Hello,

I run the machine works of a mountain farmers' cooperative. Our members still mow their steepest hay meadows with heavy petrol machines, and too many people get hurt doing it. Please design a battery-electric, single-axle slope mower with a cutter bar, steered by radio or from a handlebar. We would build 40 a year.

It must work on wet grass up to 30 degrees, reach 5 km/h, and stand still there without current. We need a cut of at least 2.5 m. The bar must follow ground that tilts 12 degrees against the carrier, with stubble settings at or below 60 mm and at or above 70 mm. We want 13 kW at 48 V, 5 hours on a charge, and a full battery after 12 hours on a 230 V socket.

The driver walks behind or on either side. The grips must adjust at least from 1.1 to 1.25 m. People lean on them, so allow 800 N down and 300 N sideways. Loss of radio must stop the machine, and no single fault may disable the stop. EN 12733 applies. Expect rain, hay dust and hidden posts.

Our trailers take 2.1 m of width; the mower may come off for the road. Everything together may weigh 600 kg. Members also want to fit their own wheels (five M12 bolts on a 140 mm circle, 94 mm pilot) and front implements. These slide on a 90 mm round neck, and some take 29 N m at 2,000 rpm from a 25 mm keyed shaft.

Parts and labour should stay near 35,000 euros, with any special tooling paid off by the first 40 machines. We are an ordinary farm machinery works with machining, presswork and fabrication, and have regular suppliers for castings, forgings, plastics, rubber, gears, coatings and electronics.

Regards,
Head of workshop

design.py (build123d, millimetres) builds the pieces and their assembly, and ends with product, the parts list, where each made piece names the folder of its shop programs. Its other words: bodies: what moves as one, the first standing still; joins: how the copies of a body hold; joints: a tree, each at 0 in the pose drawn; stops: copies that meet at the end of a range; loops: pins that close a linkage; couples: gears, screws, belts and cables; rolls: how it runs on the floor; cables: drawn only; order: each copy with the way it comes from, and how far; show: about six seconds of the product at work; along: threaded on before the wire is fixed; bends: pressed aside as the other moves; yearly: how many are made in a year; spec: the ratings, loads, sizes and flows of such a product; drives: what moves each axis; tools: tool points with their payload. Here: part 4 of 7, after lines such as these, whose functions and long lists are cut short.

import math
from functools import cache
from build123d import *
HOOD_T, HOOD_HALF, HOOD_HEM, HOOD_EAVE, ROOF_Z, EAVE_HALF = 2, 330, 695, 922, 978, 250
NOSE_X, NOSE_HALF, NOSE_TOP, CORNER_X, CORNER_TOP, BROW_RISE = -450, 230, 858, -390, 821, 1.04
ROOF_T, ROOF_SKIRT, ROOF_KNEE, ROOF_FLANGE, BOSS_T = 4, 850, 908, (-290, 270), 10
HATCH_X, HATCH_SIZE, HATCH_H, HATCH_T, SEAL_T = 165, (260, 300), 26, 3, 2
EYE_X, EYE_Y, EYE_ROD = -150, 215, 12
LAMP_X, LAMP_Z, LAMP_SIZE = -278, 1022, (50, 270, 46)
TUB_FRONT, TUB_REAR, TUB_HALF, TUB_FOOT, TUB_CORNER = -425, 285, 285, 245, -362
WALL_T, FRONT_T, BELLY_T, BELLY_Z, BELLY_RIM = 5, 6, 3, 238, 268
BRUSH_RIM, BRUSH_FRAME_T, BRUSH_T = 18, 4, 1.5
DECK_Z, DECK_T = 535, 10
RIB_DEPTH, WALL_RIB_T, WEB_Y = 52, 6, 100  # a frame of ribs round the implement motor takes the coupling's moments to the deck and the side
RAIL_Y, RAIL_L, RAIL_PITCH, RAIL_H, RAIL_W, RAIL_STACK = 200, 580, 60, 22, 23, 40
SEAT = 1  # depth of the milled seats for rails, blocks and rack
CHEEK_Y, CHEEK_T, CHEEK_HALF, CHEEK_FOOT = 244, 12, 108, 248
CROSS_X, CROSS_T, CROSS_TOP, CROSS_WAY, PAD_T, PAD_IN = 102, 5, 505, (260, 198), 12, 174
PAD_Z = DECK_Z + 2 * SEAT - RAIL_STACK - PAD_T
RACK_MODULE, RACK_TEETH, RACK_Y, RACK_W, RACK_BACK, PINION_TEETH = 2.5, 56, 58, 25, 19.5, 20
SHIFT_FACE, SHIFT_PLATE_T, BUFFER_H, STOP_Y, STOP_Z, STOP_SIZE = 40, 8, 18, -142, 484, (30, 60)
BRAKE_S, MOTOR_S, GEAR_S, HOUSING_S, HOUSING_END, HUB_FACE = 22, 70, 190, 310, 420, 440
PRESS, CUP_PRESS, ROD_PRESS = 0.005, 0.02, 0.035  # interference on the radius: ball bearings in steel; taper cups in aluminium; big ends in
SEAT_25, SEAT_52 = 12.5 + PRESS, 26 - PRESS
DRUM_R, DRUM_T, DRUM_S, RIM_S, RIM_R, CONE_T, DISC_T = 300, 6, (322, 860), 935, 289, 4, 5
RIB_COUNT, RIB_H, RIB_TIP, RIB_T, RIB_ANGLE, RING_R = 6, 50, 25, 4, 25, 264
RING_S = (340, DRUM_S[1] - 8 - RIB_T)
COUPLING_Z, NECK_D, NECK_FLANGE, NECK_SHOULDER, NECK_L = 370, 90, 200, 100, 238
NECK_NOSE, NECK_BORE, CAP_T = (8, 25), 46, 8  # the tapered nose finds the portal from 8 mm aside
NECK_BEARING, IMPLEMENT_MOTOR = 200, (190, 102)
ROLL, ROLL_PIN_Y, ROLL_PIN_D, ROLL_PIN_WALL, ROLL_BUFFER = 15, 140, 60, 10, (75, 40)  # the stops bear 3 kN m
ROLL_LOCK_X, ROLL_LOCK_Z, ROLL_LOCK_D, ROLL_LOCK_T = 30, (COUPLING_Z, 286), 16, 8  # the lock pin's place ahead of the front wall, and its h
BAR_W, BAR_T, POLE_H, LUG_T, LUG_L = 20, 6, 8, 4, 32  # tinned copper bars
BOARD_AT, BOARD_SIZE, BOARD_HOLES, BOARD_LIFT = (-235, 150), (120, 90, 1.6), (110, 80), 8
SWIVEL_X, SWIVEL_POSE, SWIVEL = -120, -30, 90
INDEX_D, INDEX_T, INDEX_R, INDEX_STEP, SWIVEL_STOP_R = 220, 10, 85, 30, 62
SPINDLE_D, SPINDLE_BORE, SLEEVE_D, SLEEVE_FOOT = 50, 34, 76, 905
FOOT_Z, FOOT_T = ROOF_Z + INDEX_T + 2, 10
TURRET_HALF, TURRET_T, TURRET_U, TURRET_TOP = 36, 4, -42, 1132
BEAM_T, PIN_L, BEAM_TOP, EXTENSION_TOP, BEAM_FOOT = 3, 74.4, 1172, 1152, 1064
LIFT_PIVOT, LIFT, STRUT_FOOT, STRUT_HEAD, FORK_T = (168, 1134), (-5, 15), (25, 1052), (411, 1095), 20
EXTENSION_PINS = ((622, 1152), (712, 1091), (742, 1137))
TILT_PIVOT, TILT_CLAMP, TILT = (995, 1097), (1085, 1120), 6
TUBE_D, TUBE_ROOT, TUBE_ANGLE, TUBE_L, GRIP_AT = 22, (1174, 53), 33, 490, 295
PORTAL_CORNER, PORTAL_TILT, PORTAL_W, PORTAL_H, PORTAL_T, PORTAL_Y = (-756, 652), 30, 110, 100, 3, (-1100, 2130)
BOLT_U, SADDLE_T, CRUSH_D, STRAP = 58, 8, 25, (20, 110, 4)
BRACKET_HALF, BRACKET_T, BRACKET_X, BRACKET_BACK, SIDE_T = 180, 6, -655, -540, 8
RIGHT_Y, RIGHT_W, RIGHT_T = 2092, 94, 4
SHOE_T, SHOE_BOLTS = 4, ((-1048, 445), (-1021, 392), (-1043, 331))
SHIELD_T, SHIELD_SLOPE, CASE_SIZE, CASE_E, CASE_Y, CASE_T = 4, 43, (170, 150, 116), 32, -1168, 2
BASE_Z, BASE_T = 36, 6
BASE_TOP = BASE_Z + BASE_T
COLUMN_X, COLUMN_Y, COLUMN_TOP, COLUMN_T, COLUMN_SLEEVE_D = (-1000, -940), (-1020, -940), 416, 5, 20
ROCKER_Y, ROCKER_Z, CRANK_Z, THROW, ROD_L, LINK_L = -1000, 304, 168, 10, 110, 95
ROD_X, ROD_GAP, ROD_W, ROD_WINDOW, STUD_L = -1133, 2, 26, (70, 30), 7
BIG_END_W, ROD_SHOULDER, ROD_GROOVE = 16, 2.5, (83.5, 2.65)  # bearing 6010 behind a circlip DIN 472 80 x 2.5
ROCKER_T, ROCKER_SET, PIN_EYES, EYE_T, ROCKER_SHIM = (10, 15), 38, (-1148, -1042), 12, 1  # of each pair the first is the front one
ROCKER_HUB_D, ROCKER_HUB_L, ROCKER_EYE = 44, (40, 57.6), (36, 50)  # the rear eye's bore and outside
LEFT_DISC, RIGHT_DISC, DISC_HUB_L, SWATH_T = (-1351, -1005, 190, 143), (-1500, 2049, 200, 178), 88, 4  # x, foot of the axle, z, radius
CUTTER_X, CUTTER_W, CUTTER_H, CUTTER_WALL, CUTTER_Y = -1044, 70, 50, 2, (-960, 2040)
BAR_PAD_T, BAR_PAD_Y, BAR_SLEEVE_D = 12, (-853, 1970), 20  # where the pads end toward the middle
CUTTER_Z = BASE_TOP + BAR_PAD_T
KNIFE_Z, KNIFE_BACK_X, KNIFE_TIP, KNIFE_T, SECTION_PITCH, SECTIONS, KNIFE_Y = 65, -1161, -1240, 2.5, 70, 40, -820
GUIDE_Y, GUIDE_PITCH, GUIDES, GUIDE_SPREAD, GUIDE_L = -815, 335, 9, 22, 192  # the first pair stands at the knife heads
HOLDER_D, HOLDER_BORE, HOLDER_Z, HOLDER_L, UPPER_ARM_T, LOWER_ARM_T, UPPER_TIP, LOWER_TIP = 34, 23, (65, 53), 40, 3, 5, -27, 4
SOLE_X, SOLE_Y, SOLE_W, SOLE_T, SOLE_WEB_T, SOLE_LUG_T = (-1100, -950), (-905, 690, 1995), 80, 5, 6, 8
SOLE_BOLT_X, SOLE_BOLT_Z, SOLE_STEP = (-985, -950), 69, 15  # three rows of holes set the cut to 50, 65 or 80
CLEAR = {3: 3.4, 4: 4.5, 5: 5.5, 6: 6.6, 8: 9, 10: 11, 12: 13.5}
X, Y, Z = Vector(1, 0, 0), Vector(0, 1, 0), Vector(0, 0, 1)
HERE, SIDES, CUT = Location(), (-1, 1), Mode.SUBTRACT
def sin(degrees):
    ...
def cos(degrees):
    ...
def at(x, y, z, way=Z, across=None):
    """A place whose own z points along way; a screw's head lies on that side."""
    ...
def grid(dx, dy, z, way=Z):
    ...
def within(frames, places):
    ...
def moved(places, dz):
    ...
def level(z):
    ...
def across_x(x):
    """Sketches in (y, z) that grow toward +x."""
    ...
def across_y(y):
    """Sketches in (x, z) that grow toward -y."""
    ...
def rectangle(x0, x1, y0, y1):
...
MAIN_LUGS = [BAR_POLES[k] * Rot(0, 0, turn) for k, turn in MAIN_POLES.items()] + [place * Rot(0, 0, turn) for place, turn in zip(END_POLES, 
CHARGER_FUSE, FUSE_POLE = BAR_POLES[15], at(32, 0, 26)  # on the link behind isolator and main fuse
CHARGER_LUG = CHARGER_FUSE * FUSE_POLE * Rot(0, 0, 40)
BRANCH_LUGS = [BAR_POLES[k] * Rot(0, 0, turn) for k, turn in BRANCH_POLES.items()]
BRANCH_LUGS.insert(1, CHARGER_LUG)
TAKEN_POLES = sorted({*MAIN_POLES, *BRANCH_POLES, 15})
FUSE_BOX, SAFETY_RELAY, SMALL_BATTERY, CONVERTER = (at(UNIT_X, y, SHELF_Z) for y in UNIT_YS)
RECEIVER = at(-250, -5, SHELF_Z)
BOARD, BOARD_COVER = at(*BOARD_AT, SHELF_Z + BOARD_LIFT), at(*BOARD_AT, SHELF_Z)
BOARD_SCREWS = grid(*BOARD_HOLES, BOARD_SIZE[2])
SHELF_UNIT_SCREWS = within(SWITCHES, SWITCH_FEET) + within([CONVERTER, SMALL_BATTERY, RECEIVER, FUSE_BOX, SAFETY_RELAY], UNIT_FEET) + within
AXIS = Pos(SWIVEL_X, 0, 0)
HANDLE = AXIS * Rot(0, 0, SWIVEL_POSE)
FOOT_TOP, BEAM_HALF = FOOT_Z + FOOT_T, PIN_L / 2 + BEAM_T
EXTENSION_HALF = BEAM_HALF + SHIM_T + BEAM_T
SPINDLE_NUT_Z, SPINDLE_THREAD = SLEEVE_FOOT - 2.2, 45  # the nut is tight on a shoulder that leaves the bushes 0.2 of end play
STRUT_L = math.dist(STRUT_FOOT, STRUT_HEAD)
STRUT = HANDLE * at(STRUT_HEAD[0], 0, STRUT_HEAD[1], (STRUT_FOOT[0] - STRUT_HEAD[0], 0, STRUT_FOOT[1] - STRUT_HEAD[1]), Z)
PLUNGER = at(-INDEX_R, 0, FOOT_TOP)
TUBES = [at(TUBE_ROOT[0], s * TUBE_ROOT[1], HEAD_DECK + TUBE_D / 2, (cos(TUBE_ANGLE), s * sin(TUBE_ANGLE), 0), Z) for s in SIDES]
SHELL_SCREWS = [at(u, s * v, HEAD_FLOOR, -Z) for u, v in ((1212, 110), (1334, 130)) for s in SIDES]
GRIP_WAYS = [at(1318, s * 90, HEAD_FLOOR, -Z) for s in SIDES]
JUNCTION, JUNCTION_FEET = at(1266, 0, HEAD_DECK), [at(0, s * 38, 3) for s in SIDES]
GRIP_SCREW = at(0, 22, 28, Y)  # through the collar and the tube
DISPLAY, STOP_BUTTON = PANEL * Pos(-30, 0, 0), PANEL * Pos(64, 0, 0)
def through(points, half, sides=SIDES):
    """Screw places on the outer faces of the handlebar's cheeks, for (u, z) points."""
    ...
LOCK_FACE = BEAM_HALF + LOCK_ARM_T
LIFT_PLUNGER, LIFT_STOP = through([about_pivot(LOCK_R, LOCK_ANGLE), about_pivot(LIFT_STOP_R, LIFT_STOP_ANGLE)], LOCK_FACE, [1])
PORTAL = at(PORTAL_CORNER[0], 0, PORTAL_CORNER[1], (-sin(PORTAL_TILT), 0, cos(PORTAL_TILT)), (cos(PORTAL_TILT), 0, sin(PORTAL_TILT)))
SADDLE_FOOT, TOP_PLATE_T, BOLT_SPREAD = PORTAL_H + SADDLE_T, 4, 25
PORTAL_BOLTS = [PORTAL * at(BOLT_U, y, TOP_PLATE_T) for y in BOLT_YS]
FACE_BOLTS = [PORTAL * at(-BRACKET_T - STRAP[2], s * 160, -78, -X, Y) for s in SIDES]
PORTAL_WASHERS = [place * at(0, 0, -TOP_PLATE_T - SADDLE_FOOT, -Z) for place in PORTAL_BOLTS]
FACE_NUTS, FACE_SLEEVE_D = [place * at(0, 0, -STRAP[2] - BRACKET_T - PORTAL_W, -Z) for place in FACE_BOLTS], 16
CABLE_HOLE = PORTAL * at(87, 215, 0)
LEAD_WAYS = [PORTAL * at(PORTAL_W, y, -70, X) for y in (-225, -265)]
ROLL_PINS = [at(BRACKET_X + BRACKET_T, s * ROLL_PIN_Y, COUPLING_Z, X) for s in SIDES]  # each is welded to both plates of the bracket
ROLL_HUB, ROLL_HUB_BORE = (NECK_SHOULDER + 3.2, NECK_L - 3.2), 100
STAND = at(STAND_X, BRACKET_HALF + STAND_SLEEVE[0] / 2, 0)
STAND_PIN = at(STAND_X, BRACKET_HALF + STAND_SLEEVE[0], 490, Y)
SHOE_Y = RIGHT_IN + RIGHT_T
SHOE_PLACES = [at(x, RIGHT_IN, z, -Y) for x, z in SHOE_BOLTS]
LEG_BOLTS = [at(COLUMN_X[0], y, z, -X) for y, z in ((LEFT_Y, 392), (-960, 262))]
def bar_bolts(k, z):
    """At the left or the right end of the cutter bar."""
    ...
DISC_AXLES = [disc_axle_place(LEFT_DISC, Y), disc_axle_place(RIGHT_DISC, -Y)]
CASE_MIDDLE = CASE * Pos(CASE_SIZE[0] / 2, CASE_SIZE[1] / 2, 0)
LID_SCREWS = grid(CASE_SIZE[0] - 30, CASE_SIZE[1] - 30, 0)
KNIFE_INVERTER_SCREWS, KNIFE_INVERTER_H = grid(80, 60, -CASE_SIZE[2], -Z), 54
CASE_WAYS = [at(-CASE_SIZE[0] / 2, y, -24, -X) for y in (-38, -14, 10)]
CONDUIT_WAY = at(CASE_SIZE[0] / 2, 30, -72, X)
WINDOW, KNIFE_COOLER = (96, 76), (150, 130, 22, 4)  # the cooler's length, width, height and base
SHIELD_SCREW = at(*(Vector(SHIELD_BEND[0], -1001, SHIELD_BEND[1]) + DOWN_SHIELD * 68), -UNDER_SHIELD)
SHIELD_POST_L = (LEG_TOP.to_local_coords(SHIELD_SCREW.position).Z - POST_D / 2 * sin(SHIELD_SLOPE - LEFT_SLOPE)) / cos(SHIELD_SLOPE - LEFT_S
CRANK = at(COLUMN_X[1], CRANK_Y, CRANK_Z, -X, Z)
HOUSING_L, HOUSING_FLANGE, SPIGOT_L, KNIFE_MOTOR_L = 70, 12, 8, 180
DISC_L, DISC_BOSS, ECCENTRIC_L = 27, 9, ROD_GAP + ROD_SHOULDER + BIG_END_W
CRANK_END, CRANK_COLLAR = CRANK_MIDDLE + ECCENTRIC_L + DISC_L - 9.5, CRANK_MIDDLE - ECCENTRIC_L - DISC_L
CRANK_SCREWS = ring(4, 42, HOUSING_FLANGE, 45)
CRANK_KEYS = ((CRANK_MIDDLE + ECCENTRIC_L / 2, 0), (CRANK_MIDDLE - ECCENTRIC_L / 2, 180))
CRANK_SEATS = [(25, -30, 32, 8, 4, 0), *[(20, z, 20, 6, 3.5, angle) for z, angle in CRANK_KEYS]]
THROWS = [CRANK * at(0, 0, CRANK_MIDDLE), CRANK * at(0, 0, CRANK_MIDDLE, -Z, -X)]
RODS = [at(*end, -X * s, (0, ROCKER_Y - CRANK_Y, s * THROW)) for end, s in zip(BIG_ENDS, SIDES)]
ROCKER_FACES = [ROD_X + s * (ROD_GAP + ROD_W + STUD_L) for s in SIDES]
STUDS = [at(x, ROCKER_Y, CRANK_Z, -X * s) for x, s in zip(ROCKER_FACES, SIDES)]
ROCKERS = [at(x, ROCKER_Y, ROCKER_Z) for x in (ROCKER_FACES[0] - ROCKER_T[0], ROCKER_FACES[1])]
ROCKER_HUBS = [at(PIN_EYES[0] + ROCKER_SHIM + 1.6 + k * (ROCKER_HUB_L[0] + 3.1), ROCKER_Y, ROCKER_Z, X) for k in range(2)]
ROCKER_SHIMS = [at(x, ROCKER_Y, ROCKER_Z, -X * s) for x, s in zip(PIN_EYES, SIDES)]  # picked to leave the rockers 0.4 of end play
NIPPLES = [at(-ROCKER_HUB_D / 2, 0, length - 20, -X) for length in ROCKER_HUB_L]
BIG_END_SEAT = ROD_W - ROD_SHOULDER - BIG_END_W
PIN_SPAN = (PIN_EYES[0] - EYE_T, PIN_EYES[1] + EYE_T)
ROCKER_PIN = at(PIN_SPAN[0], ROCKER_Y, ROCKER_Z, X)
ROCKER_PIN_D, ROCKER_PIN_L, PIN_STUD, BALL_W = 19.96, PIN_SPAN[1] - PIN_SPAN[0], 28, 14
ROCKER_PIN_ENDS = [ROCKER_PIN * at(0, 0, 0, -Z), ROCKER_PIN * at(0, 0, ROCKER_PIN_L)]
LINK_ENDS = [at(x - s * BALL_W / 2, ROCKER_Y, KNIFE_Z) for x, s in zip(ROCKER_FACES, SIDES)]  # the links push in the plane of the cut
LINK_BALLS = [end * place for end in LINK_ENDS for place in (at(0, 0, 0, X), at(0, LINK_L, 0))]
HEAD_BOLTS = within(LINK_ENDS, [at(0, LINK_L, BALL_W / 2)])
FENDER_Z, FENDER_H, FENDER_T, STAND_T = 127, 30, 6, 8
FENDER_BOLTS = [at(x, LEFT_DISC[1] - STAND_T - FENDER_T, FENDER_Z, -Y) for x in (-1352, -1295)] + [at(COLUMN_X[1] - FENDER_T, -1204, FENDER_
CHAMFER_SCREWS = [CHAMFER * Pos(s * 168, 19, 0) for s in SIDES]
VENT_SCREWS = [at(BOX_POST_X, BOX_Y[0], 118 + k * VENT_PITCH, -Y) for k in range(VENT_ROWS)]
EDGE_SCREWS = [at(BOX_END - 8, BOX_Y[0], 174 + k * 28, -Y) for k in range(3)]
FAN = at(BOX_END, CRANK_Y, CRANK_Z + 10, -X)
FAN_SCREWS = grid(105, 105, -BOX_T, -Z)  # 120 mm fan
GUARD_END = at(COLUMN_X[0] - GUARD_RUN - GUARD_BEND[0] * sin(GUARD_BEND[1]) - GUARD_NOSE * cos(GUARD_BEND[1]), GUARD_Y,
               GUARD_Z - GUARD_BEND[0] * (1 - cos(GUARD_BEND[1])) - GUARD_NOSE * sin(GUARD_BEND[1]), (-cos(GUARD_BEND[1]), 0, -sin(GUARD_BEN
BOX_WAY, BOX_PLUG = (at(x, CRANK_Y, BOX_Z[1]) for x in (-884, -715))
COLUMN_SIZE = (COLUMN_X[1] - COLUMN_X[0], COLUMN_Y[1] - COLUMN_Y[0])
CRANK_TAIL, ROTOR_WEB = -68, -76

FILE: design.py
@cache
def make_crank_housing():
    """Of steel, so that its seats grow with the bearings as the motor warms them."""
    flange = HOUSING_FLANGE
    with BuildPart() as housing:
        lathe([(26.5, -SPIGOT_L), (34, -SPIGOT_L), (35, 1 - SPIGOT_L), (35, 0), (49, 0), (50, 1), (50, flange - 1), (49, flange), (34, flange), (32, flange + 2), (32, HOUSING_L - 1), (31, HOUSING_L),
               (26.5, HOUSING_L), (SEAT_52, HOUSING_L - 0.5), (SEAT_52, HOUSING_L - 15), (23, HOUSING_L - 15), (23, 15 - SPIGOT_L), (SEAT_52, 15 - SPIGOT_L), (SEAT_52, 0.5 - SPIGOT_L)])
        holes(CRANK_SCREWS, CLEAR[8], flange)
    return housing.part


@cache
def make_crankshaft():
    with BuildPart() as shaft:
        lathe([(0, CRANK_TAIL), (11.5, CRANK_TAIL), (SEAT_25, CRANK_TAIL + 1), (SEAT_25, HOUSING_L), (15, HOUSING_L), (15, CRANK_COLLAR), (10, CRANK_COLLAR), (10, CRANK_END - 1), (9, CRANK_END), (0, CRANK_END)])
        blind_threads([at(0, 0, CRANK_END), at(0, 0, CRANK_TAIL, -Z)], 8, 20)
        for seat in CRANK_SEATS:
            key_seat(*seat)
    return shaft.part


@cache
def make_eccentric():
    with BuildPart() as eccentric:
        rounds([Pos(THROW, 0, 0)], 56, 0, ECCENTRIC_L - BIG_END_W)
        rounds([Pos(THROW, 0, 0)], 50 + 2 * PRESS, 0, ECCENTRIC_L)
        keyed_bore(20, 0, ECCENTRIC_L)
    return eccentric.part


@cache
def make_flywheel():
    """Its boss clamps the eccentric and keeps the big end's inner ring on it."""
    with BuildPart() as flywheel:
        lathe([(10.52, 0), (19, 0), (19, DISC_BOSS), (44, DISC_BOSS), (45, DISC_BOSS + 1), (45, DISC_L - 1), (44, DISC_L), (10.52, DISC_L), (10.02, DISC_L - 0.5), (10.02, 0.5)])
        holes([at(0, s * 45, (DISC_BOSS + DISC_L) / 2, Y * s) for s in SIDES], 8, 12)  # for a hook spanner
    return flywheel.part


@cache
def make_connecting_rod():
    groove, slot = ROD_GROOVE
    with BuildPart() as rod:
        lobes(level(0), [(0, 0, 48), (ROD_L, 0, 19)], ROD_W)
        rounds([HERE], 80 - 2 * ROD_PRESS, 0, ROD_W - ROD_SHOULDER, CUT)
        rounds([HERE], groove, BIG_END_SEAT - slot, BIG_END_SEAT, CUT)
        rounds([HERE], 74, 0, ROD_W, CUT)
        rounds([Pos(ROD_L, 0, 0)], 23, 0, ROD_W, CUT)
        rounds([Pos(ROD_WINDOW[0], 0, 0)], ROD_WINDOW[1], 0, ROD_W, CUT)
    return rod.part


INTERNAL_CIRCLIP_T = 2.5  # ring thickness
INTERNAL_CIRCLIP_LUG = 8.5  # height of the lugs, across the ring
INTERNAL_CIRCLIP_B = 7  # ring's width opposite the gap
INTERNAL_CIRCLIP_HOLE = 3  # plier holes
INTERNAL_CIRCLIP_GROOVE = 83.5  # groove diameter
INTERNAL_CIRCLIP_GAP = 10.0  # gap between the lugs, fitted


@cache
def make_internal_circlip_ring():
    outer = INTERNAL_CIRCLIP_GROOVE / 2  # it presses on the groove's floor
    reach, across = outer - INTERNAL_CIRCLIP_LUG + INTERNAL_CIRCLIP_HOLE, INTERNAL_CIRCLIP_GAP / 2 + INTERNAL_CIRCLIP_HOLE  # a plier hole from the middle of the ring, and of the gap
    turn = math.asin(across / reach)
    with BuildPart() as ring:
        with BuildSketch() as flat:
            Circle(outer + INTERNAL_CIRCLIP_B)
            with Locations((0, -0.2 * INTERNAL_CIRCLIP_B)):
                Circle(outer - 0.8 * INTERNAL_CIRCLIP_B, mode=Mode.SUBTRACT)  # off centre: the ring thins towards its lugs
            with Locations(Location((0, 0, 0), (0, 0, math.degrees(turn)))):
                with Locations((-INTERNAL_CIRCLIP_GAP / 4, -outer)):
                    Rectangle(2 * INTERNAL_CIRCLIP_HOLE + INTERNAL_CIRCLIP_GAP / 2, 2 * INTERNAL_CIRCLIP_LUG)
            mirror(about=Plane.YZ)
            Circle(outer, mode=Mode.INTERSECT)
            Rectangle(INTERNAL_CIRCLIP_GAP, 2 * outer, align=(Align.CENTER, Align.MAX), mode=Mode.SUBTRACT)
            fillet(flat.vertices(), 0.2 * INTERNAL_CIRCLIP_B)
            with Locations(*[(side * across, -reach * math.cos(turn)) for side in (-1, 1)]):
                Circle(INTERNAL_CIRCLIP_HOLE / 2, mode=Mode.SUBTRACT)  # for the pliers
        extrude(amount=INTERNAL_CIRCLIP_T)
    return ring.part


@cache
def make_rocker_stud():
    end = STUD_L + ROD_W
    with BuildPart() as stud:
        lathe([(0, 0), (13.5, 0), (14, 0.5), (14, STUD_L - 0.5), (9.98, STUD_L - 0.5), (9.98, end - 1), (9, end), (0, end)])
        blind_threads([at(0, 0, 0, -Z)], 12, 23)
    return stud.part


def rocker_holes(t, hub):
    rounds([at(0, 0, 0, X)], hub + 0.2, 0, 60, CUT)
    rounds([at(0, 0, CRANK_Z - ROCKER_Z, X)], 12.2, 0, t, CUT)
    rounds([at(0, 0, KNIFE_Z - ROCKER_Z, X)], 10.2, 0, t, CUT)


@cache
def make_rocker():
    """The front one; its set brings the weld into the line of the pin's force."""
    path = [(ROCKER_SET, -8), (ROCKER_SET, -54), (0, -106), (0, KNIFE_Z - ROCKER_Z - 18)]
    with BuildPart() as rocker:
        folded(band(across_y(0), path, [(-26, 26), (-26, 26), (-26, 26), (-16, 16)]), ROCKER_T[0], 10, (500, 0, -20))
        rocker_holes(ROCKER_T[0], ROCKER_HUB_D)
    return rocker.part


@cache
def make_rear_rocker():
    """Its eye lies against a shoulder of the hub, and is welded all round on both faces; it hangs straight above its stud and link, without a bow"""
    stations = [(0, 0, ROCKER_EYE[1] / 2), (0, -36, 38), (0, CRANK_Z - ROCKER_Z, 27), (0, KNIFE_Z - ROCKER_Z, 15)]
    with BuildPart() as rocker:
        for pair in zip(stations, stations[1:]):
            lobes(across_x(0), pair, ROCKER_T[1])
        rocker_holes(ROCKER_T[1], ROCKER_EYE[0])
    return rocker.part


@cache
def make_rocker_hub():
    with BuildPart() as hub:
        lathe(sleeve_profile(23, ROCKER_HUB_D, 0, ROCKER_HUB_L[0]))
        holes(NIPPLES[:1], 6, 14)
    return hub.part


@cache
def make_rear_rocker_hub():
    r, shoulder = ROCKER_EYE[0] / 2, ROCKER_FACES[1] + ROCKER_T[1] - ROCKER_HUBS[1].position.X
    with BuildPart() as hub:
        lathe(sleeve_profile(23, ROCKER_HUB_D, 0, ROCKER_HUB_L[1]))
        lathe([(r - 0.5, 0), (ROCKER_HUB_D, 0), (ROCKER_HUB_D, shoulder), (r, shoulder), (r, 0.5)], CUT)
        holes(NIPPLES[1:], 6, 14)
    return hub.part


@cache
def make_rocker_pin(stock=0):
    """Ground from its front shoulder to its rear end."""
    with BuildPart() as pin:
        lathe(sleeve_profile(0, ROCKER_PIN_D + 2 * stock, 0.1, ROCKER_PIN_L - 0.1, 0.5 + stock))
        lathe([*shank(12, PIN_STUD)[:3], (6, -3), (4.8, -3), (4.8, 0.1), (0, 0.1)])
        blind_threads([at(0, 0, ROCKER_PIN_L - 0.1)], 8, 16)
    return pin.part


@cache
def make_grease_nipple():
    with BuildPart() as nipple:
        lathe([*shank(6, 5), (2.2, 3), (2.2, 6), (3.25, 8), (2, 11), (0, 11)])
        hexagon(7, 0, 3)
    return nipple.part


@cache
def make_ball_link():
    with BuildPart() as link:
        rounds([at(0, 0, 0, Y)], 10, 10, LINK_L - 10)
        rounds([at(0, 0, 0, Y)], 13, 24, LINK_L - 24)
        for place in (at(0, 0, 0, X), at(0, LINK_L, 0)):
            rounds([place], 28, -4.5, 4.5)
            with Locations(place):
                Sphere(9.55, mode=CUT)
    return link.part


@cache
def make_link_ball():
    rim = math.sqrt(9.5**2 - (BALL_W / 2) ** 2)
    with BuildPart() as ball:
        lathe([(5.02, -BALL_W / 2), (rim, -BALL_W / 2), (rim, BALL_W / 2, -9.5), (5.02, BALL_W / 2)])
    return ball.part


# ======== Swath discs, which the crop turns

DISC_PLAY = 1.7
DISC_END = DISC_HUB_L + 2 * DISC_PLAY


def swath_disc(r, notches):
    rim = [(radius * cos(a), radius * sin(a)) for k in range(notches) for radius, a in ((r - 8, 360 * k / notches), (r, 360 * k / notches + 2), (r, 360 * k / notches + 12))]
    with BuildPart() as disc:
        with BuildSketch(level(DISC_PLAY + DISC_HUB_L - SWATH_T - 3)):
            with BuildLine():
                for k in range(0, len(rim), 3):
                    Line(rim[k], rim[k + 1])
                    RadiusArc(rim[k + 1], rim[(k + 3) % len(rim)], -r)
            make_face()
            Circle(30.15, mode=CUT)
        extrude(amount=SWATH_T)
    return disc.part


@cache
def make_left_disc():
    return swath_disc(LEFT_DISC[3], 12)


@cache
def make_right_disc():
    return swath_disc(RIGHT_DISC[3], 14)


@cache
def make_disc_hub():
    with BuildPart() as hub:
        lathe([(12, 0), (21, 0), (22, 1), (22, 46), (28, 46), (30, 48), (30, DISC_HUB_L - 1), (29, DISC_HUB_L), (12, DISC_HUB_L), (11.5, DISC_HUB_L - 0.5), (11.5, 0.5)])
    return hub.part


@cache
def make_disc_axle():
    with BuildPart() as axle:
        lathe(sleeve_profile(0, 19.95, -STAND_T, DISC_END))
        blind_threads([at(0, 0, DISC_END)], 8, 16)
    return axle.part


# ======== Cutter bar: two knives that run against each other on swinging guide arms

CUTTER_TOP, CUTTER_BACK = CUTTER_Z + CUTTER_H, CUTTER_X + CUTTER_W / 2
BAR_BOLTS = bar_bolts(0, CUTTER_TOP) + bar_bolts(1, CUTTER_TOP)
HOLDERS = [at(CUTTER_BACK + HOLDER_D / 2, GUIDE_Y + k * GUIDE_PITCH + s * GUIDE_SPREAD, z) for s, z in zip(SIDES, HOLDER_Z) for k in range(GUIDES)]
HOLDER_ENDS, HOLDER_NIPPLE, ARM_SEAT = [at(0, 0, HOLDER_L), at(0, 0, 0, -Z)], at(HOLDER_D / 2, 0, HOLDER_L / 2, X), 1.7
UPPER_PIVOTS, LOWER_PIVOTS = (within(HOLDERS[k * GUIDES:(k + 1) * GUIDES], moved([end], ARM_SEAT)) for k, end in enumerate(HOLDER_ENDS))
UPPER_TIPS, LOWER_TIPS = within(UPPER_PIVOTS, [at(-GUIDE_L, 0, UPPER_TIP, -Z)]), within(LOWER_PIVOTS, [at(-GUIDE_L, 0, LOWER_TIP, -Z)])
GUIDE_PIN_D, GUIDE_PIN_L, GUIDE_HEAD = 19.96, HOLDER_L + 2 * ARM_SEAT - 0.1, (28, 5, 24)  # the head's diameter, height and flats
SOLES = [Pos(0, y, 0) for y in SOLE_Y]
SOLE_BOLTS = [at(x, SOLE_WEB_T / 2 + SOLE_LUG_T, SOLE_BOLT_Z, Y) for x in SOLE_BOLT_X]
HEAD_PAD, HEAD_REACH, TIP_BORE = 12, 330, 12


@cache
def make_cutter_bar():
    """A box section: the 1.9 kN that the brakes can put on the middle sole stress it to less than half its yield point."""
    with BuildPart() as bar:
        box_tube(Plane(at(CUTTER_X, CUTTER_Y[0], CUTTER_Z + CUTTER_H / 2, Y, X)), CUTTER_W, CUTTER_H, CUTTER_WALL, CUTTER_Y[1] - CUTTER_Y[0], 0)
        holes(BAR_BOLTS, BAR_SLEEVE_D + 0.2, CUTTER_H)
    return bar.part


@cache
def make_bar_pad():
    """Runs on beside the column and is welded to it, so that the bar's left end is built in."""
    front, edge = CUTTER_BACK - CUTTER_W, COLUMN_Y[1]
    with BuildPart() as pad:
        slab(level(BASE_TOP), [(front, BAR_PAD_Y[0]), (front, CUTTER_Y[0] - 20), (CUTTER_X, COLUMN_Y[0]), (COLUMN_X[0], COLUMN_Y[0]), (COLUMN_X[0], edge), (CUTTER_BACK, edge + 30), (CUTTER_BACK, BAR_PAD_Y[0])], BAR_PAD_T)
        holes(bar_bolts(0, CUTTER_Z), 10, BAR_PAD_T)
    return pad.part


@cache
def make_right_bar_pad():
    with BuildPart() as pad:
        slab(level(BASE_TOP), rectangle(CUTTER_BACK - CUTTER_W, CUTTER_BACK, BAR_PAD_Y[1], SHOE_Y), BAR_PAD_T)
        holes(bar_bolts(1, CUTTER_Z), 10, BAR_PAD_T)
    return pad.part


@cache
def make_sole():
    """A ski under the bar, so that the portal's centre of mass lies over it when it is parked."""
    toe, heel = SOLE_X
    with BuildPart() as sole:
        folded(band(across_y(0), [(toe - 45, 22), (toe, 0), (heel, 0), (heel + 25, 12)], (-SOLE_W / 2, SOLE_W / 2)), SOLE_T, 12, (CUTTER_X, 0, 100))
    return sole.part


@cache
def make_sole_web():
    (toe, heel), front, rear = SOLE_X, SOLE_BOLT_X[0] - 15, SOLE_BOLT_X[1] + 15
    low, top = BASE_Z - SOLE_STEP - 1, SOLE_BOLT_Z + SOLE_STEP + 13
    with BuildPart() as web:
        slab(across_y(SOLE_WEB_T / 2), [(toe + 6, SOLE_T), (heel - 6, SOLE_T), (rear, 40), (rear, top), (front, top), (front, low + 6), (front - 6, low), (toe + 20, low)], SOLE_WEB_T)
        holes(within([Pos(0, 0, k * SOLE_STEP) for k in (-1, 0, 1)], SOLE_BOLTS), CLEAR[8], SOLE_LUG_T + SOLE_WEB_T)
    return web.part


@cache
def make_sole_lug():
    rear = SOLE_BOLT_X[1] + 15
    with BuildPart() as lug:
        slab(across_y(SOLE_WEB_T / 2 + SOLE_LUG_T), [(CUTTER_BACK, CUTTER_Z), (rear, CUTTER_Z), (rear, SOLE_BOLT_Z + 15), (CUTTER_BACK, CUTTER_TOP)], SOLE_LUG_T)
        holes(SOLE_BOLTS, CLEAR[8], SOLE_LUG_T)
    return lug.part


@cache
def make_guide_holder(stock=0):
    """Reamed after welding; the grease that goes in between its two bushes keeps the grit out."""
    r = HOLDER_BORE / 2
    with BuildPart() as holder:
        lathe(sleeve_profile(0, HOLDER_D, 0, HOLDER_L))
        lathe([(0, 0), (r + 0.5, 0), (r - stock, 0.5 + stock), (r - stock, HOLDER_L - 0.5 - stock), (r + 0.5, HOLDER_L), (0, HOLDER_L)], CUT)
        holes([HOLDER_NIPPLE], 6, 10)
    return holder.part


@cache
def make_guide_pin(stock=0):
    """Hardened and ground; a spanner holds it by its flats while the bolt draws the arm down."""
    (d, h, flats), r, foot = GUIDE_HEAD, GUIDE_PIN_D / 2 + stock, -GUIDE_PIN_L
    with BuildPart() as pin:
        lathe([(0, foot - h), (d / 2 - 0.5, foot - h), (d / 2, foot - h + 0.5), (d / 2, foot), (r, foot), (r, -0.7 - stock), (r - 0.7 - stock, 0), (0, 0)])
        for s in SIDES:
            block(-d, d, s * flats / 2, s * d, foot - h, foot, CUT)
        blind_threads([HERE], 8, 20)
    return pin.part


def guide_arm(path, t, r, stock=0):
    """path is the side of the arm that faces the knife; it tapers from the pivot to the tip."""
    with BuildPart() as arm:
        folded(band(across_y(0), path, [(-16 - x / 50, 16 + x / 50) for x, _ in path]), t, r, (0, 0, 100))
        holes([at(0, 0, t)], 8.2, t)
        holes([at(-GUIDE_L, 0, path[-1][1] + t)], TIP_BORE - 2 * stock, t)
    return arm.part


@cache
def make_upper_guide_arm(stock=0):
    """Drawn as it sits: free, its tip stands 25 lower, and it presses the knives together with 140 N. To change a knife it is levered off its stud and swung aside."""
    return guide_arm([(15, 0), (-30, 0), (-95, 6), (-160, UPPER_TIP), (-GUIDE_L - 12, UPPER_TIP)], UPPER_ARM_T, 12, stock)


@cache
def make_lower_guide_arm():
    """Drawn as it sits under the upper arm's force: free, its tip stands 5 higher."""
    return guide_arm([(15, 0), (-96, 0), (-138, LOWER_TIP), (-GUIDE_L - 12, LOWER_TIP)], LOWER_ARM_T, 8)


def knife(side, head, tips):
    """side is 1 for the upper knife and -1 for the lower one; head is the place of its ball link."""
    face, rear, shoulder = KNIFE_Z + side * 0.02, KNIFE_BACK_X + 10, KNIFE_BACK_X - 33
    first = KNIFE_Y - side * SECTION_PITCH / 4  # half a pitch apart at mid stroke, so that the sections cover each other at both dead points
    top, back, end = face + side * KNIFE_T, face + side * (KNIFE_T + 5), first + SECTIONS * SECTION_PITCH
    with BuildPart() as section:
        for z, bevel in ((face, 0), (top, 5)):
            half = [(rear, SECTION_PITCH / 2 - 0.2), (shoulder, SECTION_PITCH / 2 - 0.2 - bevel), (KNIFE_TIP, 7 - bevel)]
            with BuildSketch(level(z)):
                Polygon(*half, *[(x, -y) for x, y in reversed(half)], align=None)
        loft(ruled=True)
        rounds([at(KNIFE_BACK_X, s * SECTION_PITCH / 4, top) for s in SIDES], 9, 0, side * 7)  # rivets
    x, y, seat = head.position.X, head.position.Y + LINK_L, KNIFE_Z - BALL_W / 2
    with BuildPart() as part:
        block(KNIFE_BACK_X - 10, rear, min(first, KNIFE_Y), end, top, back)
        with Locations(*[(0, first + (k + 0.5) * SECTION_PITCH, 0) for k in range(SECTIONS)]):
            add(section.part)
        rounds([at(x, y, 0)], 26, seat - HEAD_PAD, seat)
        if side > 0:  # the head is cranked up behind the ball, and doubles the back to beyond the first guide
            slab(across_x(x - 10), [(y, seat - HEAD_PAD), (y + 30, seat - HEAD_PAD), (y + 44, seat), (y + 44, top), (y + HEAD_REACH, top), (y + HEAD_REACH, back),
                                    (y + HEAD_REACH / 2, back + 5), (y + 24, back + 5), (y + 18, back), (y + 18, seat), (y, seat)], 20)
            lobes(level(top), [(tips[0].position.X, tips[0].position.Y, 9), (x, tips[0].position.Y, 9.5)], 5)
        else:  # the head plate leads the link's force across to the back, between the first two guides
            slab(level(seat - 8), [(x + 12, y), (x - 5, KNIFE_Y + 30), (rear, y + HEAD_REACH), (rear - 20, y + HEAD_REACH), (rear - 20, KNIFE_Y), (rear + 5, KNIFE_Y), (x - 12, y)], 8)
        holes([at(x, y, seat)], 10, HEAD_PAD)
        for tip in tips:
            rounds([tip], 16, 1, abs(tip.position.Z - top))
            rounds([tip], 9.96, -7, 1)
    return part.part


@cache
def make_upper_knife():
    return knife(1, LINK_ENDS[0], UPPER_TIPS)


@cache
def make_lower_knife():
    return knife(-1, LINK_ENDS[1], LOWER_TIPS)


# ======== Turned pieces of the standard shapes

def make_side_post():
    return make_post(SIDE_POST_L)


def make_nose_post():
    return make_post(NOSE_POST_L)

def make_tail_post():
    return make_post(TAIL_POST_L)


def make_crush_sleeve():
    return make_ring(13, CRUSH_D, PORTAL_H - PORTAL_T)


def make_face_sleeve():
    return make_ring(11, FACE_SLEEVE_D, PORTAL_W - PORTAL_T)


@cache
def make_roll_pin():
    """The lock pin enters its cross hole"""
    length = TUB_FRONT - 10 - BRACKET_X - BRACKET_T
    with BuildPart() as pin:
        lathe(rectangle(ROLL_PIN_D / 2 - ROLL_PIN_WALL, ROLL_PIN_D / 2, 0, length))
        holes([at(ROLL_PIN_D / 2, 0, length + 10 - ROLL_LOCK_X, X)], ROLL_LOCK_D + 1, ROLL_PIN_D + 1)
    return pin.part


def make_case_post():
    return make_post(CASE_SIZE[2] - 2 * CASE_T)


def make_column_sleeve():
    return make_ring(13, COLUMN_SLEEVE_D, COLUMN_SIZE[0] - COLUMN_T)


def make_bar_sleeve():
    return make_ring(CLEAR[10], BAR_SLEEVE_D, CUTTER_H)


def make_shield_post():
    return make_post(SHIELD_POST_L)


def make_crank_spacer():
    return make_ring(25.2, 31, HOUSING_L + SPIGOT_L - 30)


# ======== Where each copy stands

PLACES = {
    "Right wall": [HERE],
    "Left wall": [HERE],
    "Rear wall": [HERE],
    "Front wall": [HERE],
    "Wall rib": [HERE],
    "Deck tie": [HERE],
    "Wall web": [Pos(0, s * (WEB_Y + WALL_RIB_T / 2), 0) for s in SIDES],
    "Deck": [HERE],
    "Stop lug": END_STOPS,
    "Belly pan": [HERE],
    "Roof boss": ROOF_BOSSES,
    "Side post": SIDE_POSTS,
    "Nose post": NOSE_POSTS,
    "Tail post": TAIL_POSTS,
    "Front wall bolt": FRONT_BOLTS + TIE_BOLTS,
    "Front wall nut": within(FRONT_BOLTS, [at(0, 0, -WALL_T - FRONT_T, -Z)]) + within(TIE_BOLTS, [at(0, 0, -DECK_T - WALL_RIB_T, -Z)]),
    "Deck screw": DECK_SCREWS,
    "Stop screw": STOP_SCREWS,
    "Belly screw": BELLY_SCREWS,
    "Shift buffer": within(END_STOPS, [STOP_BUFFER]),
    "Limit switch": within(END_STOPS, [STOP_SWITCH]),
    "Cable block": CABLE_BLOCKS,
    "Axle box": [AXLE_BOX],
    "Axle box screw": within([AXLE_BOX], AXLE_BOX_FEET),
    "Energy chain": [HERE],
    "Chain clamp": CLAMPS,
    "Chain clamp screw": CLAMP_SCREWS,
    "Chain cover": [HERE],
    "Chain cover screw": CHAIN_COVER_SCREWS,
    "Brush frame": BRUSHES,
    "Brush": [Pos(0, s * (TUB_HALF + BRUSH_FRAME_T / 2), 0) for s in SIDES],
    "Brush screw": within(BRUSHES, BRUSH_SCREWS),
    "Front cover": [HERE],
    "Rear cover": [HERE],
    "Roof": [HERE],
    "Roof rib": [at(SWIVEL_X + s * 62, 0, ROOF_Z - ROOF_T) for s in SIDES],
    "Front seal": [HERE],
    "Rear seal": [HERE],
    "Lifting eye": [at(EYE_X, s * EYE_Y, ROOF_Z) for s in SIDES],
    "Hatch": [HATCH],
    "Hatch seal": [HATCH],
    "Antenna": [HATCH * Pos(-20, 0, HATCH_H)],
    "Lamp": [LAMP],
    "Lamp lens": [LAMP * Pos(6 - LAMP_SIZE[0] / 2, 0, LAMP_Z - ROOF_Z)],
    "Socket recess": [HERE],
    "Socket": [SOCKET],
    "Plug": [SOCKET],
    "Signal socket": SIGNAL_SOCKETS,
    "Signal plug": SIGNAL_SOCKETS,
    "Cover screw": COVER_SCREWS,
    "Roof screw": ROOF_SCREWS,
    "Roof nut": ROOF_NUTS,
    "Hatch sleeve": within([HATCH], moved(HATCH_FEET, -HATCH_T - SEAL_T)),
    "Hatch washer": within([HATCH], HATCH_FEET),
    "Hatch screw": within([HATCH], moved(HATCH_FEET, 2)),
    "Lamp screw": within([LAMP], LAMP_FEET),
    "Recess screw": RECESS_SCREWS,
    "Grommet": [at(NOSE_X, y, z, -X) for y, z in NOSE_WAYS] + [KEY_WAY] + within([CASE_MIDDLE], CASE_WAYS),
    "Wall grommet": WALL_WAYS,
    "Lamp grommet": [LAMP_WAY],
    "Rail": RAILS,
    "Rail carriage": BLOCKS,
    "Axle cheek": [place * Pos(0, 0, CHEEK_Y) * Rot(0, 0, turn) for place, turn in zip(DRIVES, (0, 180))],
    "Cross wall": [at(s * CROSS_X, 0, 0, -X * s, -Y * s) for s in SIDES],
    "Axle pad": [Pos(0, s * RAIL_Y, PAD_Z) * Rot(0, 0, 90 - 90 * s) for s in SIDES],
    "Shift plate": [SHIFT_DRIVE],
    "Shift tie": [Pos(x, 0, 0) for x in (CROSS_T - CROSS_X, CROSS_X - CROSS_T - 60)],
    "Chain arm": [HERE],
    "Shift motor": [SHIFT_DRIVE],
    "Shift motor shaft": [SHIFT_DRIVE],
    "Pinion": [SHIFT_DRIVE * Pos(0, 0, PINION_AT)],
    "Rack": [RACK],
    "Rack shim": [RACK],
    "Rail screw": within(RAILS, RAIL_HOLES),
    "Rail carriage screw": moved(within(BLOCKS, BLOCK_THREADS), PAD_T - SEAT),
    "Rack screw": within([RACK * Pos(0, 0, DECK_T)], RACK_HOLES),
    "Rack dowel": within([RACK * Pos(0, 0, -8)], RACK_DOWELS),
    "Shift motor screw": within([SHIFT_DRIVE * Pos(0, 0, SHIFT_PLATE_T)], SHIFT_THREADS),
    "Pinion washer": [SHIFT_DRIVE * Pos(0, 0, PINION_AT + RACK_W)],
    "Pinion screw": [SHIFT_DRIVE * Pos(0, 0, PINION_AT + RACK_W + 2)],
    "Wheel motor": DRIVES,
    "Wheel rotor": DRIVES,
    "Wheel brake": DRIVES,
    "Brake disc": DRIVES,
    "Wheel encoder": DRIVES,
    "Wheel gearbox": DRIVES,
    "Gearbox input": DRIVES,
    "Gearbox output": DRIVES,
    "Hub housing": DRIVES,
    "Wheel hub": DRIVES,
    "Hub flange": DRIVES,
    "Hub bearing cup": within(DRIVES, TAPERS),
    "Hub bearing cone": within(DRIVES, TAPERS),
    "Hub seal": within(DRIVES, [at(0, 0, HOUSING_END - 10)]),
    "Hub nut": within(DRIVES, [at(0, 0, CONE_BACKS[0], -Z)]),
    "Gearbox screw": within(DRIVES, GEAR_SCREWS),
    "Wheel motor screw": within(DRIVES, MOTOR_SCREWS),
    "Brake screw": within(DRIVES, BRAKE_SCREWS),
    "Encoder screw": within(DRIVES, ENCODER_SCREWS),
    "Hub housing screw": within(DRIVES, HOUSING_SCREWS),
    "Wheel washer": within(DRIVES, WHEEL_BOLTS),
    "Wheel bolt": within(DRIVES, moved(WHEEL_BOLTS, 2.5)),
    "Left drum shell": DRIVES[:1],
    "Right drum shell": DRIVES[1:],
    "Drum cone": within(DRIVES, [at(0, 0, RIM_S - CONE_T, -Z)]),
    "Drum disc": moved(DRIVES, HUB_FACE + DISC_T),
    "Wheel ring": moved(DRIVES, HUB_FACE + DISC_T),
    "Drum rib": within(moved(DRIVES, HUB_FACE + DISC_T), [Rot(0, 0, 360 * k / RIB_COUNT - RIB_ANGLE) for k in range(RIB_COUNT)]),
    "Drum ring": within(DRIVES, [at(0, 0, station) for station in RING_S]),
    "Spike": within(DRIVES[:1], spike_places(1)) + within(DRIVES[1:], spike_places(-1)),
    "Coupling neck": [COUPLING],
    "Neck flange": [COUPLING],
    "Implement motor": [COUPLING],
    "Implement rotor": [COUPLING],
    "Implement shaft": [COUPLING],
    "Coupling cap": [COUPLING * Pos(0, 0, NECK_L)],
    "Shaft plug": [COUPLING * Pos(0, 0, NECK_END)],
    "Buffer lug": ROLL_BUFFERS,
    "Buffer gusset": within(ROLL_BUFFERS, [Pos(0, s * 28, 0) for s in SIDES]),
    "Roll buffer": ROLL_BUFFERS,
    "Roll lock plate": [HERE],
    "Roll lock pin": ROLL_LOCKS[1:],  # parked
    "Implement key": [COUPLING * at(8.5, 0, z, X, Z) for z in IMPLEMENT_KEYS],
    "Implement bearing inner": [COUPLING * Pos(0, 0, NECK_BEARING)],
    "Implement bearing outer": [COUPLING * Pos(0, 0, NECK_BEARING)],
    "Implement screw": [COUPLING * at(0, 0, -FRONT_T - 68, -Z)],
    "Neck bolt": within([COUPLING], NECK_BOLTS),
    "Coupling cap screw": within([COUPLING], moved(NECK_THREADS, CAP_T)),
    "Battery module": MODULES,
    "Charger": [CHARGER],
    "Key switch": [KEY_SWITCH],
    "Bus bar": BARS,
    "Bus link": LINKS,
    "Shelf": [HERE],
    "Inverter": INVERTERS,
    "Motor plug": MOTOR_PLUGS,
    "Inverter cooler": [HERE],
    "Main fuse": SWITCHES[1:2],
    "Charger fuse": [CHARGER_FUSE],
    "Isolator": SWITCHES[:1],
    "Isolator handle": [KEY_WAY],
    "Contactor": SWITCHES[2:],
    "Converter": [CONVERTER],
    "Wake-up battery": [SMALL_BATTERY],
    "Radio receiver": [RECEIVER],
    "Fuse box": [FUSE_BOX],
    "Safety relay": [SAFETY_RELAY],
    "Earth lug": [EARTH],
    "Earth screw": [EARTH * Pos(0, 0, 1)],
    "Controller board": [BOARD],
    "Board cover": [BOARD_COVER],
    "Board spacer": within([BOARD_COVER], grid(*BOARD_HOLES, 0)),
    "Board screw": within([BOARD], BOARD_SCREWS),
    "Battery screw": within(MODULES, MODULE_FEET),
    "Charger screw": within([CHARGER], CHARGER_FEET),
    "Pole screw": [place for k, place in enumerate(BAR_POLES) if k not in TAKEN_POLES] + moved([*END_POLES, CHARGER_LUG], LUG_T),
    "Lug screw": moved([BAR_POLES[k] for k in TAKEN_POLES], LUG_T),
    "Cable lug": MAIN_LUGS,
    "Branch lug": BRANCH_LUGS,
    "Inverter screw": within(INVERTERS, INVERTER_FEET),
    "Unit screw": SHELF_UNIT_SCREWS,
    "Shelf screw": SHELF_SCREWS,
    "Index plate": [AXIS * Pos(0, 0, ROOF_Z)],
    "Swivel sleeve": [AXIS],
    "Spindle": [HANDLE],
    "Spindle grommet": [HANDLE * Pos(0, 0, FOOT_TOP)],
    "Turret foot": [HANDLE],
    "Turret cheek": [HANDLE],
    "Lock cheek": [HANDLE],
    "Turret cap": [HANDLE],
    "Handlebar beam": [HANDLE],
    "Beam cheek": [HANDLE],
    "Lock arm": [HANDLE],
    "Handlebar extension": [HANDLE],
    "Cross pin": within([HANDLE], [at(u, -PIN_L / 2, z, Y) for u, z in (LIFT_PIVOT, *EXTENSION_PINS, TILT_PIVOT, TILT_CLAMP)]),
    "Cheek shim": within([HANDLE], through([*EXTENSION_PINS, TILT_PIVOT, TILT_CLAMP], BEAM_HALF)),
    "Head channel": [HANDLE],
    "Head floor": [HANDLE],
    "Grip tube": within([HANDLE], TUBES),
    "Head shell": [HANDLE],
    "Display": [HANDLE * DISPLAY],
    "Stop button": [HANDLE * STOP_BUTTON],
    "Junction block": [HANDLE * JUNCTION],
    "Junction screw": within([HANDLE * JUNCTION], JUNCTION_FEET),
    "Grip": within([HANDLE], moved(TUBES, GRIP_AT)),
    "Bar end": within([HANDLE], moved(TUBES, TUBE_L)),
    "Strut fork": [STRUT * at(0, 0, 0, X, -Z)],
    "Strut foot fork": [STRUT * at(0, 0, STRUT_L, X, Z)],
    "Gas spring tube": [STRUT],
    "Gas spring rod": [STRUT],
    "Plunger body": within([HANDLE], [PLUNGER, LIFT_PLUNGER]),
    "Plunger pin": within([HANDLE], [PLUNGER, LIFT_PLUNGER]),
    "Swivel bush": [AXIS * at(0, 0, FOOT_Z - 2), AXIS * at(0, 0, SLEEVE_FOOT, -Z)],
    "Spindle nut": [HANDLE * at(0, 0, SPINDLE_NUT_Z, -Z)],
    "Swivel stop pin": [HANDLE * at(SWIVEL_STOP_R, 0, FOOT_TOP - 20)],
    "Lift stop pin": [HANDLE * LIFT_STOP * Pos(0, 0, -18)],
    "Lift bush": within([HANDLE], through([LIFT_PIVOT], TURRET_HALF)),
    "Lift screw": within([HANDLE], through([LIFT_PIVOT], BEAM_HALF, [-1])),
    "Lock arm screw": within([HANDLE], through([LIFT_PIVOT], LOCK_FACE, [1])),
    "Extension screw": within([HANDLE], through(EXTENSION_PINS, EXTENSION_HALF)),
    "Tilt screw": within([HANDLE], through([TILT_PIVOT, TILT_CLAMP], EXTENSION_HALF)),
    "Strut bolt": within([HANDLE], through([STRUT_HEAD], BEAM_HALF, [-1])),
    "Strut foot bolt": within([HANDLE], through([STRUT_FOOT], TURRET_HALF, [-1])),
    "Strut nut": within([HANDLE], through([STRUT_HEAD], BEAM_HALF, [1])),
    "Head grommet": within([HANDLE], GRIP_WAYS),
    "Head shell screw": within([HANDLE], SHELL_SCREWS),
    "Grip screw": within(within([HANDLE], moved(TUBES, GRIP_AT)), [GRIP_SCREW]),
    "Portal beam": [HERE],
    "Crush sleeve": moved(PORTAL_BOLTS, PORTAL_T - PORTAL_H - TOP_PLATE_T),
    "Portal bolt": PORTAL_BOLTS,
    "Portal washer": PORTAL_WASHERS,
    "Portal nut": moved(PORTAL_WASHERS, 2.5),
    "Face bolt": FACE_BOLTS,
    "Face sleeve": moved(FACE_NUTS, PORTAL_T - PORTAL_W),
    "Face nut": FACE_NUTS,
    "Beam grommet": [CABLE_HOLE],
    "Lead grommet": LEAD_WAYS,
    "Beam cap": [PORTAL * at(PORTAL_W / 2, PORTAL_Y[0], -PORTAL_H / 2, -Y, X)],
    "Bracket plate": [HERE],
    "Bracket strap": [place * Rot(0, 0, 180) for place in FACE_BOLTS],
    "Bracket top": [PORTAL],
    "Bracket saddle": [PORTAL],
    "Bracket side": [Pos(0, y, 0) for y in (SIDE_T - BRACKET_HALF, BRACKET_HALF)],
    "Bracket back": [HERE],
    "Roll hub": [COUPLING],
    "Roll pin": ROLL_PINS,
    "Roll bush": [COUPLING * at(0, 0, ROLL_HUB[0], -Z), COUPLING * at(0, 0, ROLL_HUB[1])],
    "Stand sleeve": [STAND],
    "Parking stand": [STAND],
    "Stand pin": [STAND_PIN],
    "Right leg": [HERE],
    "Right leg cheek": [HERE],
    "Right saddle": [PORTAL],
    "Leg shim": [PORTAL],
    "Right shoe": [HERE],
    "Right foot": [HERE],
    "Right hoop": [HERE],
    "Shoe bolt": SHOE_PLACES,
    "Shoe nut": [place * at(0, 0, -RIGHT_T - SHOE_T, -Z) for place in SHOE_PLACES],
    "Left leg": [HERE],
    "Leg head plate": [PORTAL],
    "Left saddle": [PORTAL],
    "Leg gusset": [PORTAL],
    "Leg foot plate": [HERE],
    "Leg brace": [HERE],
    "Leg bolt": LEG_BOLTS,
    "Shield": [HERE],
    "Shield post": [SHIELD_SCREW * Pos(0, 0, -SHIELD_T - SHIELD_POST_L)],
    "Shield screw": [SHIELD_SCREW],
    "Inverter case": [CASE_MIDDLE],
    "Case lid": [CASE_MIDDLE],
    "Case window": [CASE_MIDDLE],
    "Knife inverter": [CASE_MIDDLE],
    "Knife cooler": [CASE_MIDDLE],
    "Case post": within([CASE_MIDDLE], moved(LID_SCREWS, CASE_T - CASE_SIZE[2])),
    "Conduit grommet": [CASE_MIDDLE * CONDUIT_WAY, BOX_WAY],
    "Lid screw": within([CASE_MIDDLE], LID_SCREWS),
    "Knife inverter screw": within([CASE_MIDDLE], moved(KNIFE_INVERTER_SCREWS, KNIFE_COOLER[3])),
    "Drive base": [HERE],
    "Column": [HERE],
    "Column cap": [HERE],
    "Column strip": [HERE],
    "Motor plate": [HERE],
    "Guard tube": [HERE],
    "Pin eye": [Pos(x, 0, 0) for x in (PIN_SPAN[0], PIN_EYES[1])],
    "Left hoop": [HERE],
    "Disc stand": [HERE],
    "Fender": [HERE],
    "Column sleeve": moved(LEG_BOLTS, COLUMN_T - COLUMN_SIZE[0]),
    "Guard plug": [GUARD_END],
    "Fender bolt": FENDER_BOLTS,
    "Motor box": [HERE],
    "Box end": [HERE],
    "Box post": [HERE],
    "Box strip": [HERE],
    "Box rail": [HERE],
    "Box cover": [HERE],
    "Vent washer": VENT_SCREWS,
    "Box screw": moved(VENT_SCREWS, 1.6) + EDGE_SCREWS + CHAMFER_SCREWS,
    "Box plug": [BOX_PLUG],
    "Fan": [FAN],
    "Fan screw": within([FAN], FAN_SCREWS),
    "Knife motor": [CRANK],
    "Knife rotor": [CRANK],
    "Crank housing": [CRANK],
    "Crankshaft": [CRANK],
    "Eccentric": THROWS,
    "Flywheel": moved(THROWS, ECCENTRIC_L),
    "Connecting rod": RODS,
    "Rocker stud": STUDS,
    "Rocker": ROCKERS[:1],
    "Rocker hub": ROCKER_HUBS[:1],
    "Rear rocker": ROCKERS[1:],
    "Rear rocker hub": ROCKER_HUBS[1:],
    "Rocker pin": [ROCKER_PIN],
    "Rocker shim": ROCKER_SHIMS,
    "Grease nipple": [hub * nipple for hub, nipple in zip(ROCKER_HUBS, NIPPLES)] + within(HOLDERS, [HOLDER_NIPPLE]),
    "Ball link": LINK_ENDS,
    "Link ball": LINK_BALLS,
    "Link bolt": [LINK_ENDS[0] * at(-BALL_W / 2 - ROCKER_T[0], 0, 0, -X)],
    "Rear link bolt": [LINK_ENDS[1] * at(BALL_W / 2 + ROCKER_T[1], 0, 0, X)],
    "Link nut": [end * at(-s * BALL_W / 2, 0, 0, -X * s) for end, s in zip(LINK_ENDS, SIDES)],
    "Head bolt": HEAD_BOLTS,
    "Stud bolt": [place * at(0, 0, -t, -Z) for place, t in zip(STUDS, ROCKER_T)],
    "Rocker washer": ROCKER_PIN_ENDS[1:],
    "Rocker bolt": moved(ROCKER_PIN_ENDS[1:], 3),
    "Rocker nut washer": ROCKER_PIN_ENDS[:1],
    "Rocker nut": moved(ROCKER_PIN_ENDS[:1], 4),
    "Rocker bush": [hub * end for hub, length in zip(ROCKER_HUBS, ROCKER_HUB_L) for end in (at(0, 0, 0, -Z), at(0, 0, length))],
    "Small end bush": within(RODS, [Pos(ROD_L, 0, 0)]),
    "Big end inner": moved(RODS, BIG_END_SEAT),
    "Big end outer": moved(RODS, BIG_END_SEAT),
    "Rod circlip": moved(RODS, BIG_END_SEAT - INTERNAL_CIRCLIP_T),
    "Crank bearing inner": [CRANK * Pos(0, 0, z) for z in (HOUSING_L - 15, -SPIGOT_L)],
    "Crank bearing outer": [CRANK * Pos(0, 0, z) for z in (HOUSING_L - 15, -SPIGOT_L)],
    "Crank spacer": [CRANK * Pos(0, 0, 15 - SPIGOT_L)],
    "Motor key": [CRANK * at(8.5, 0, -30, X, Z)],
    "Eccentric key": [CRANK * Rot(0, 0, angle) * at(6.5, 0, z, X, Z) for z, angle in CRANK_KEYS],
    "Crank housing screw": within([CRANK], CRANK_SCREWS),
    "Rotor screw": [CRANK * at(0, 0, ROTOR_WEB, -Z)],
    "Flywheel washer": moved(THROWS[:1], ECCENTRIC_L + DISC_L),
    "Flywheel bolt": moved(THROWS[:1], ECCENTRIC_L + DISC_L + 3),
    "Left disc": DISC_AXLES[:1],
    "Right disc": DISC_AXLES[1:],
    "Disc hub": moved(DISC_AXLES, DISC_PLAY),
    "Disc axle": DISC_AXLES,
    "Disc bush": within(DISC_AXLES, [at(0, 0, DISC_PLAY, -Z), at(0, 0, DISC_PLAY + DISC_HUB_L)]),
    "Disc washer": moved(DISC_AXLES, DISC_END),
    "Disc bolt": moved(DISC_AXLES, DISC_END + 3),
    "Cutter bar": [HERE],
    "Bar sleeve": moved(BAR_BOLTS, -CUTTER_H),
    "Bar pad": [HERE],
    "Right bar pad": [HERE],
    "Bar bolt": BAR_BOLTS,
    "Sole": SOLES,
    "Sole web": SOLES,
    "Sole lug": SOLES,
    "Guide holder": HOLDERS,
    "Guide pin": UPPER_PIVOTS + LOWER_PIVOTS,
    "Upper guide arm": UPPER_PIVOTS,
    "Lower guide arm": LOWER_PIVOTS,
    "Upper knife": [HERE],
    "Lower knife": [HERE],
    "Sole bolt": within(SOLES, SOLE_BOLTS),
    "Sole nut": within(within(SOLES, SOLE_BOLTS), [at(0, 0, -SOLE_LUG_T - SOLE_WEB_T, -Z)]),
    "Guide bush": within(HOLDERS, HOLDER_ENDS),
    "Guide bolt": moved(UPPER_PIVOTS, UPPER_ARM_T) + moved(LOWER_PIVOTS, LOWER_ARM_T),
    "Tip bush": UPPER_TIPS + LOWER_TIPS,
}

if __name__ == "__main__":
    assembly = Compound(children=[
        *[place * make_right_wall() for place in PLACES["Right wall"]],  # Right wall
        *[place * make_left_wall() for place in PLACES["Left wall"]],  # Left wall
        *[place * make_rear_wall() for place in PLACES["Rear wall"]],  # Rear wall
        *[place * make_front_wall() for place in PLACES["Front wall"]],  # Front wall
        *[place * make_wall_rib() for place in PLACES["Wall rib"]],  # Wall rib
        *[place * make_deck_tie() for place in PLACES["Deck tie"]],  # Deck tie
        *[place * make_wall_web() for place in PLACES["Wall web"]],  # Wall web

        *[place * make_deck() for place in PLACES["Deck"]],  # Deck
        *[place * make_stop_lug() for place in PLACES["Stop lug"]],  # Stop lug
        *[place * make_belly_pan() for place in PLACES["Belly pan"]],  # Belly pan
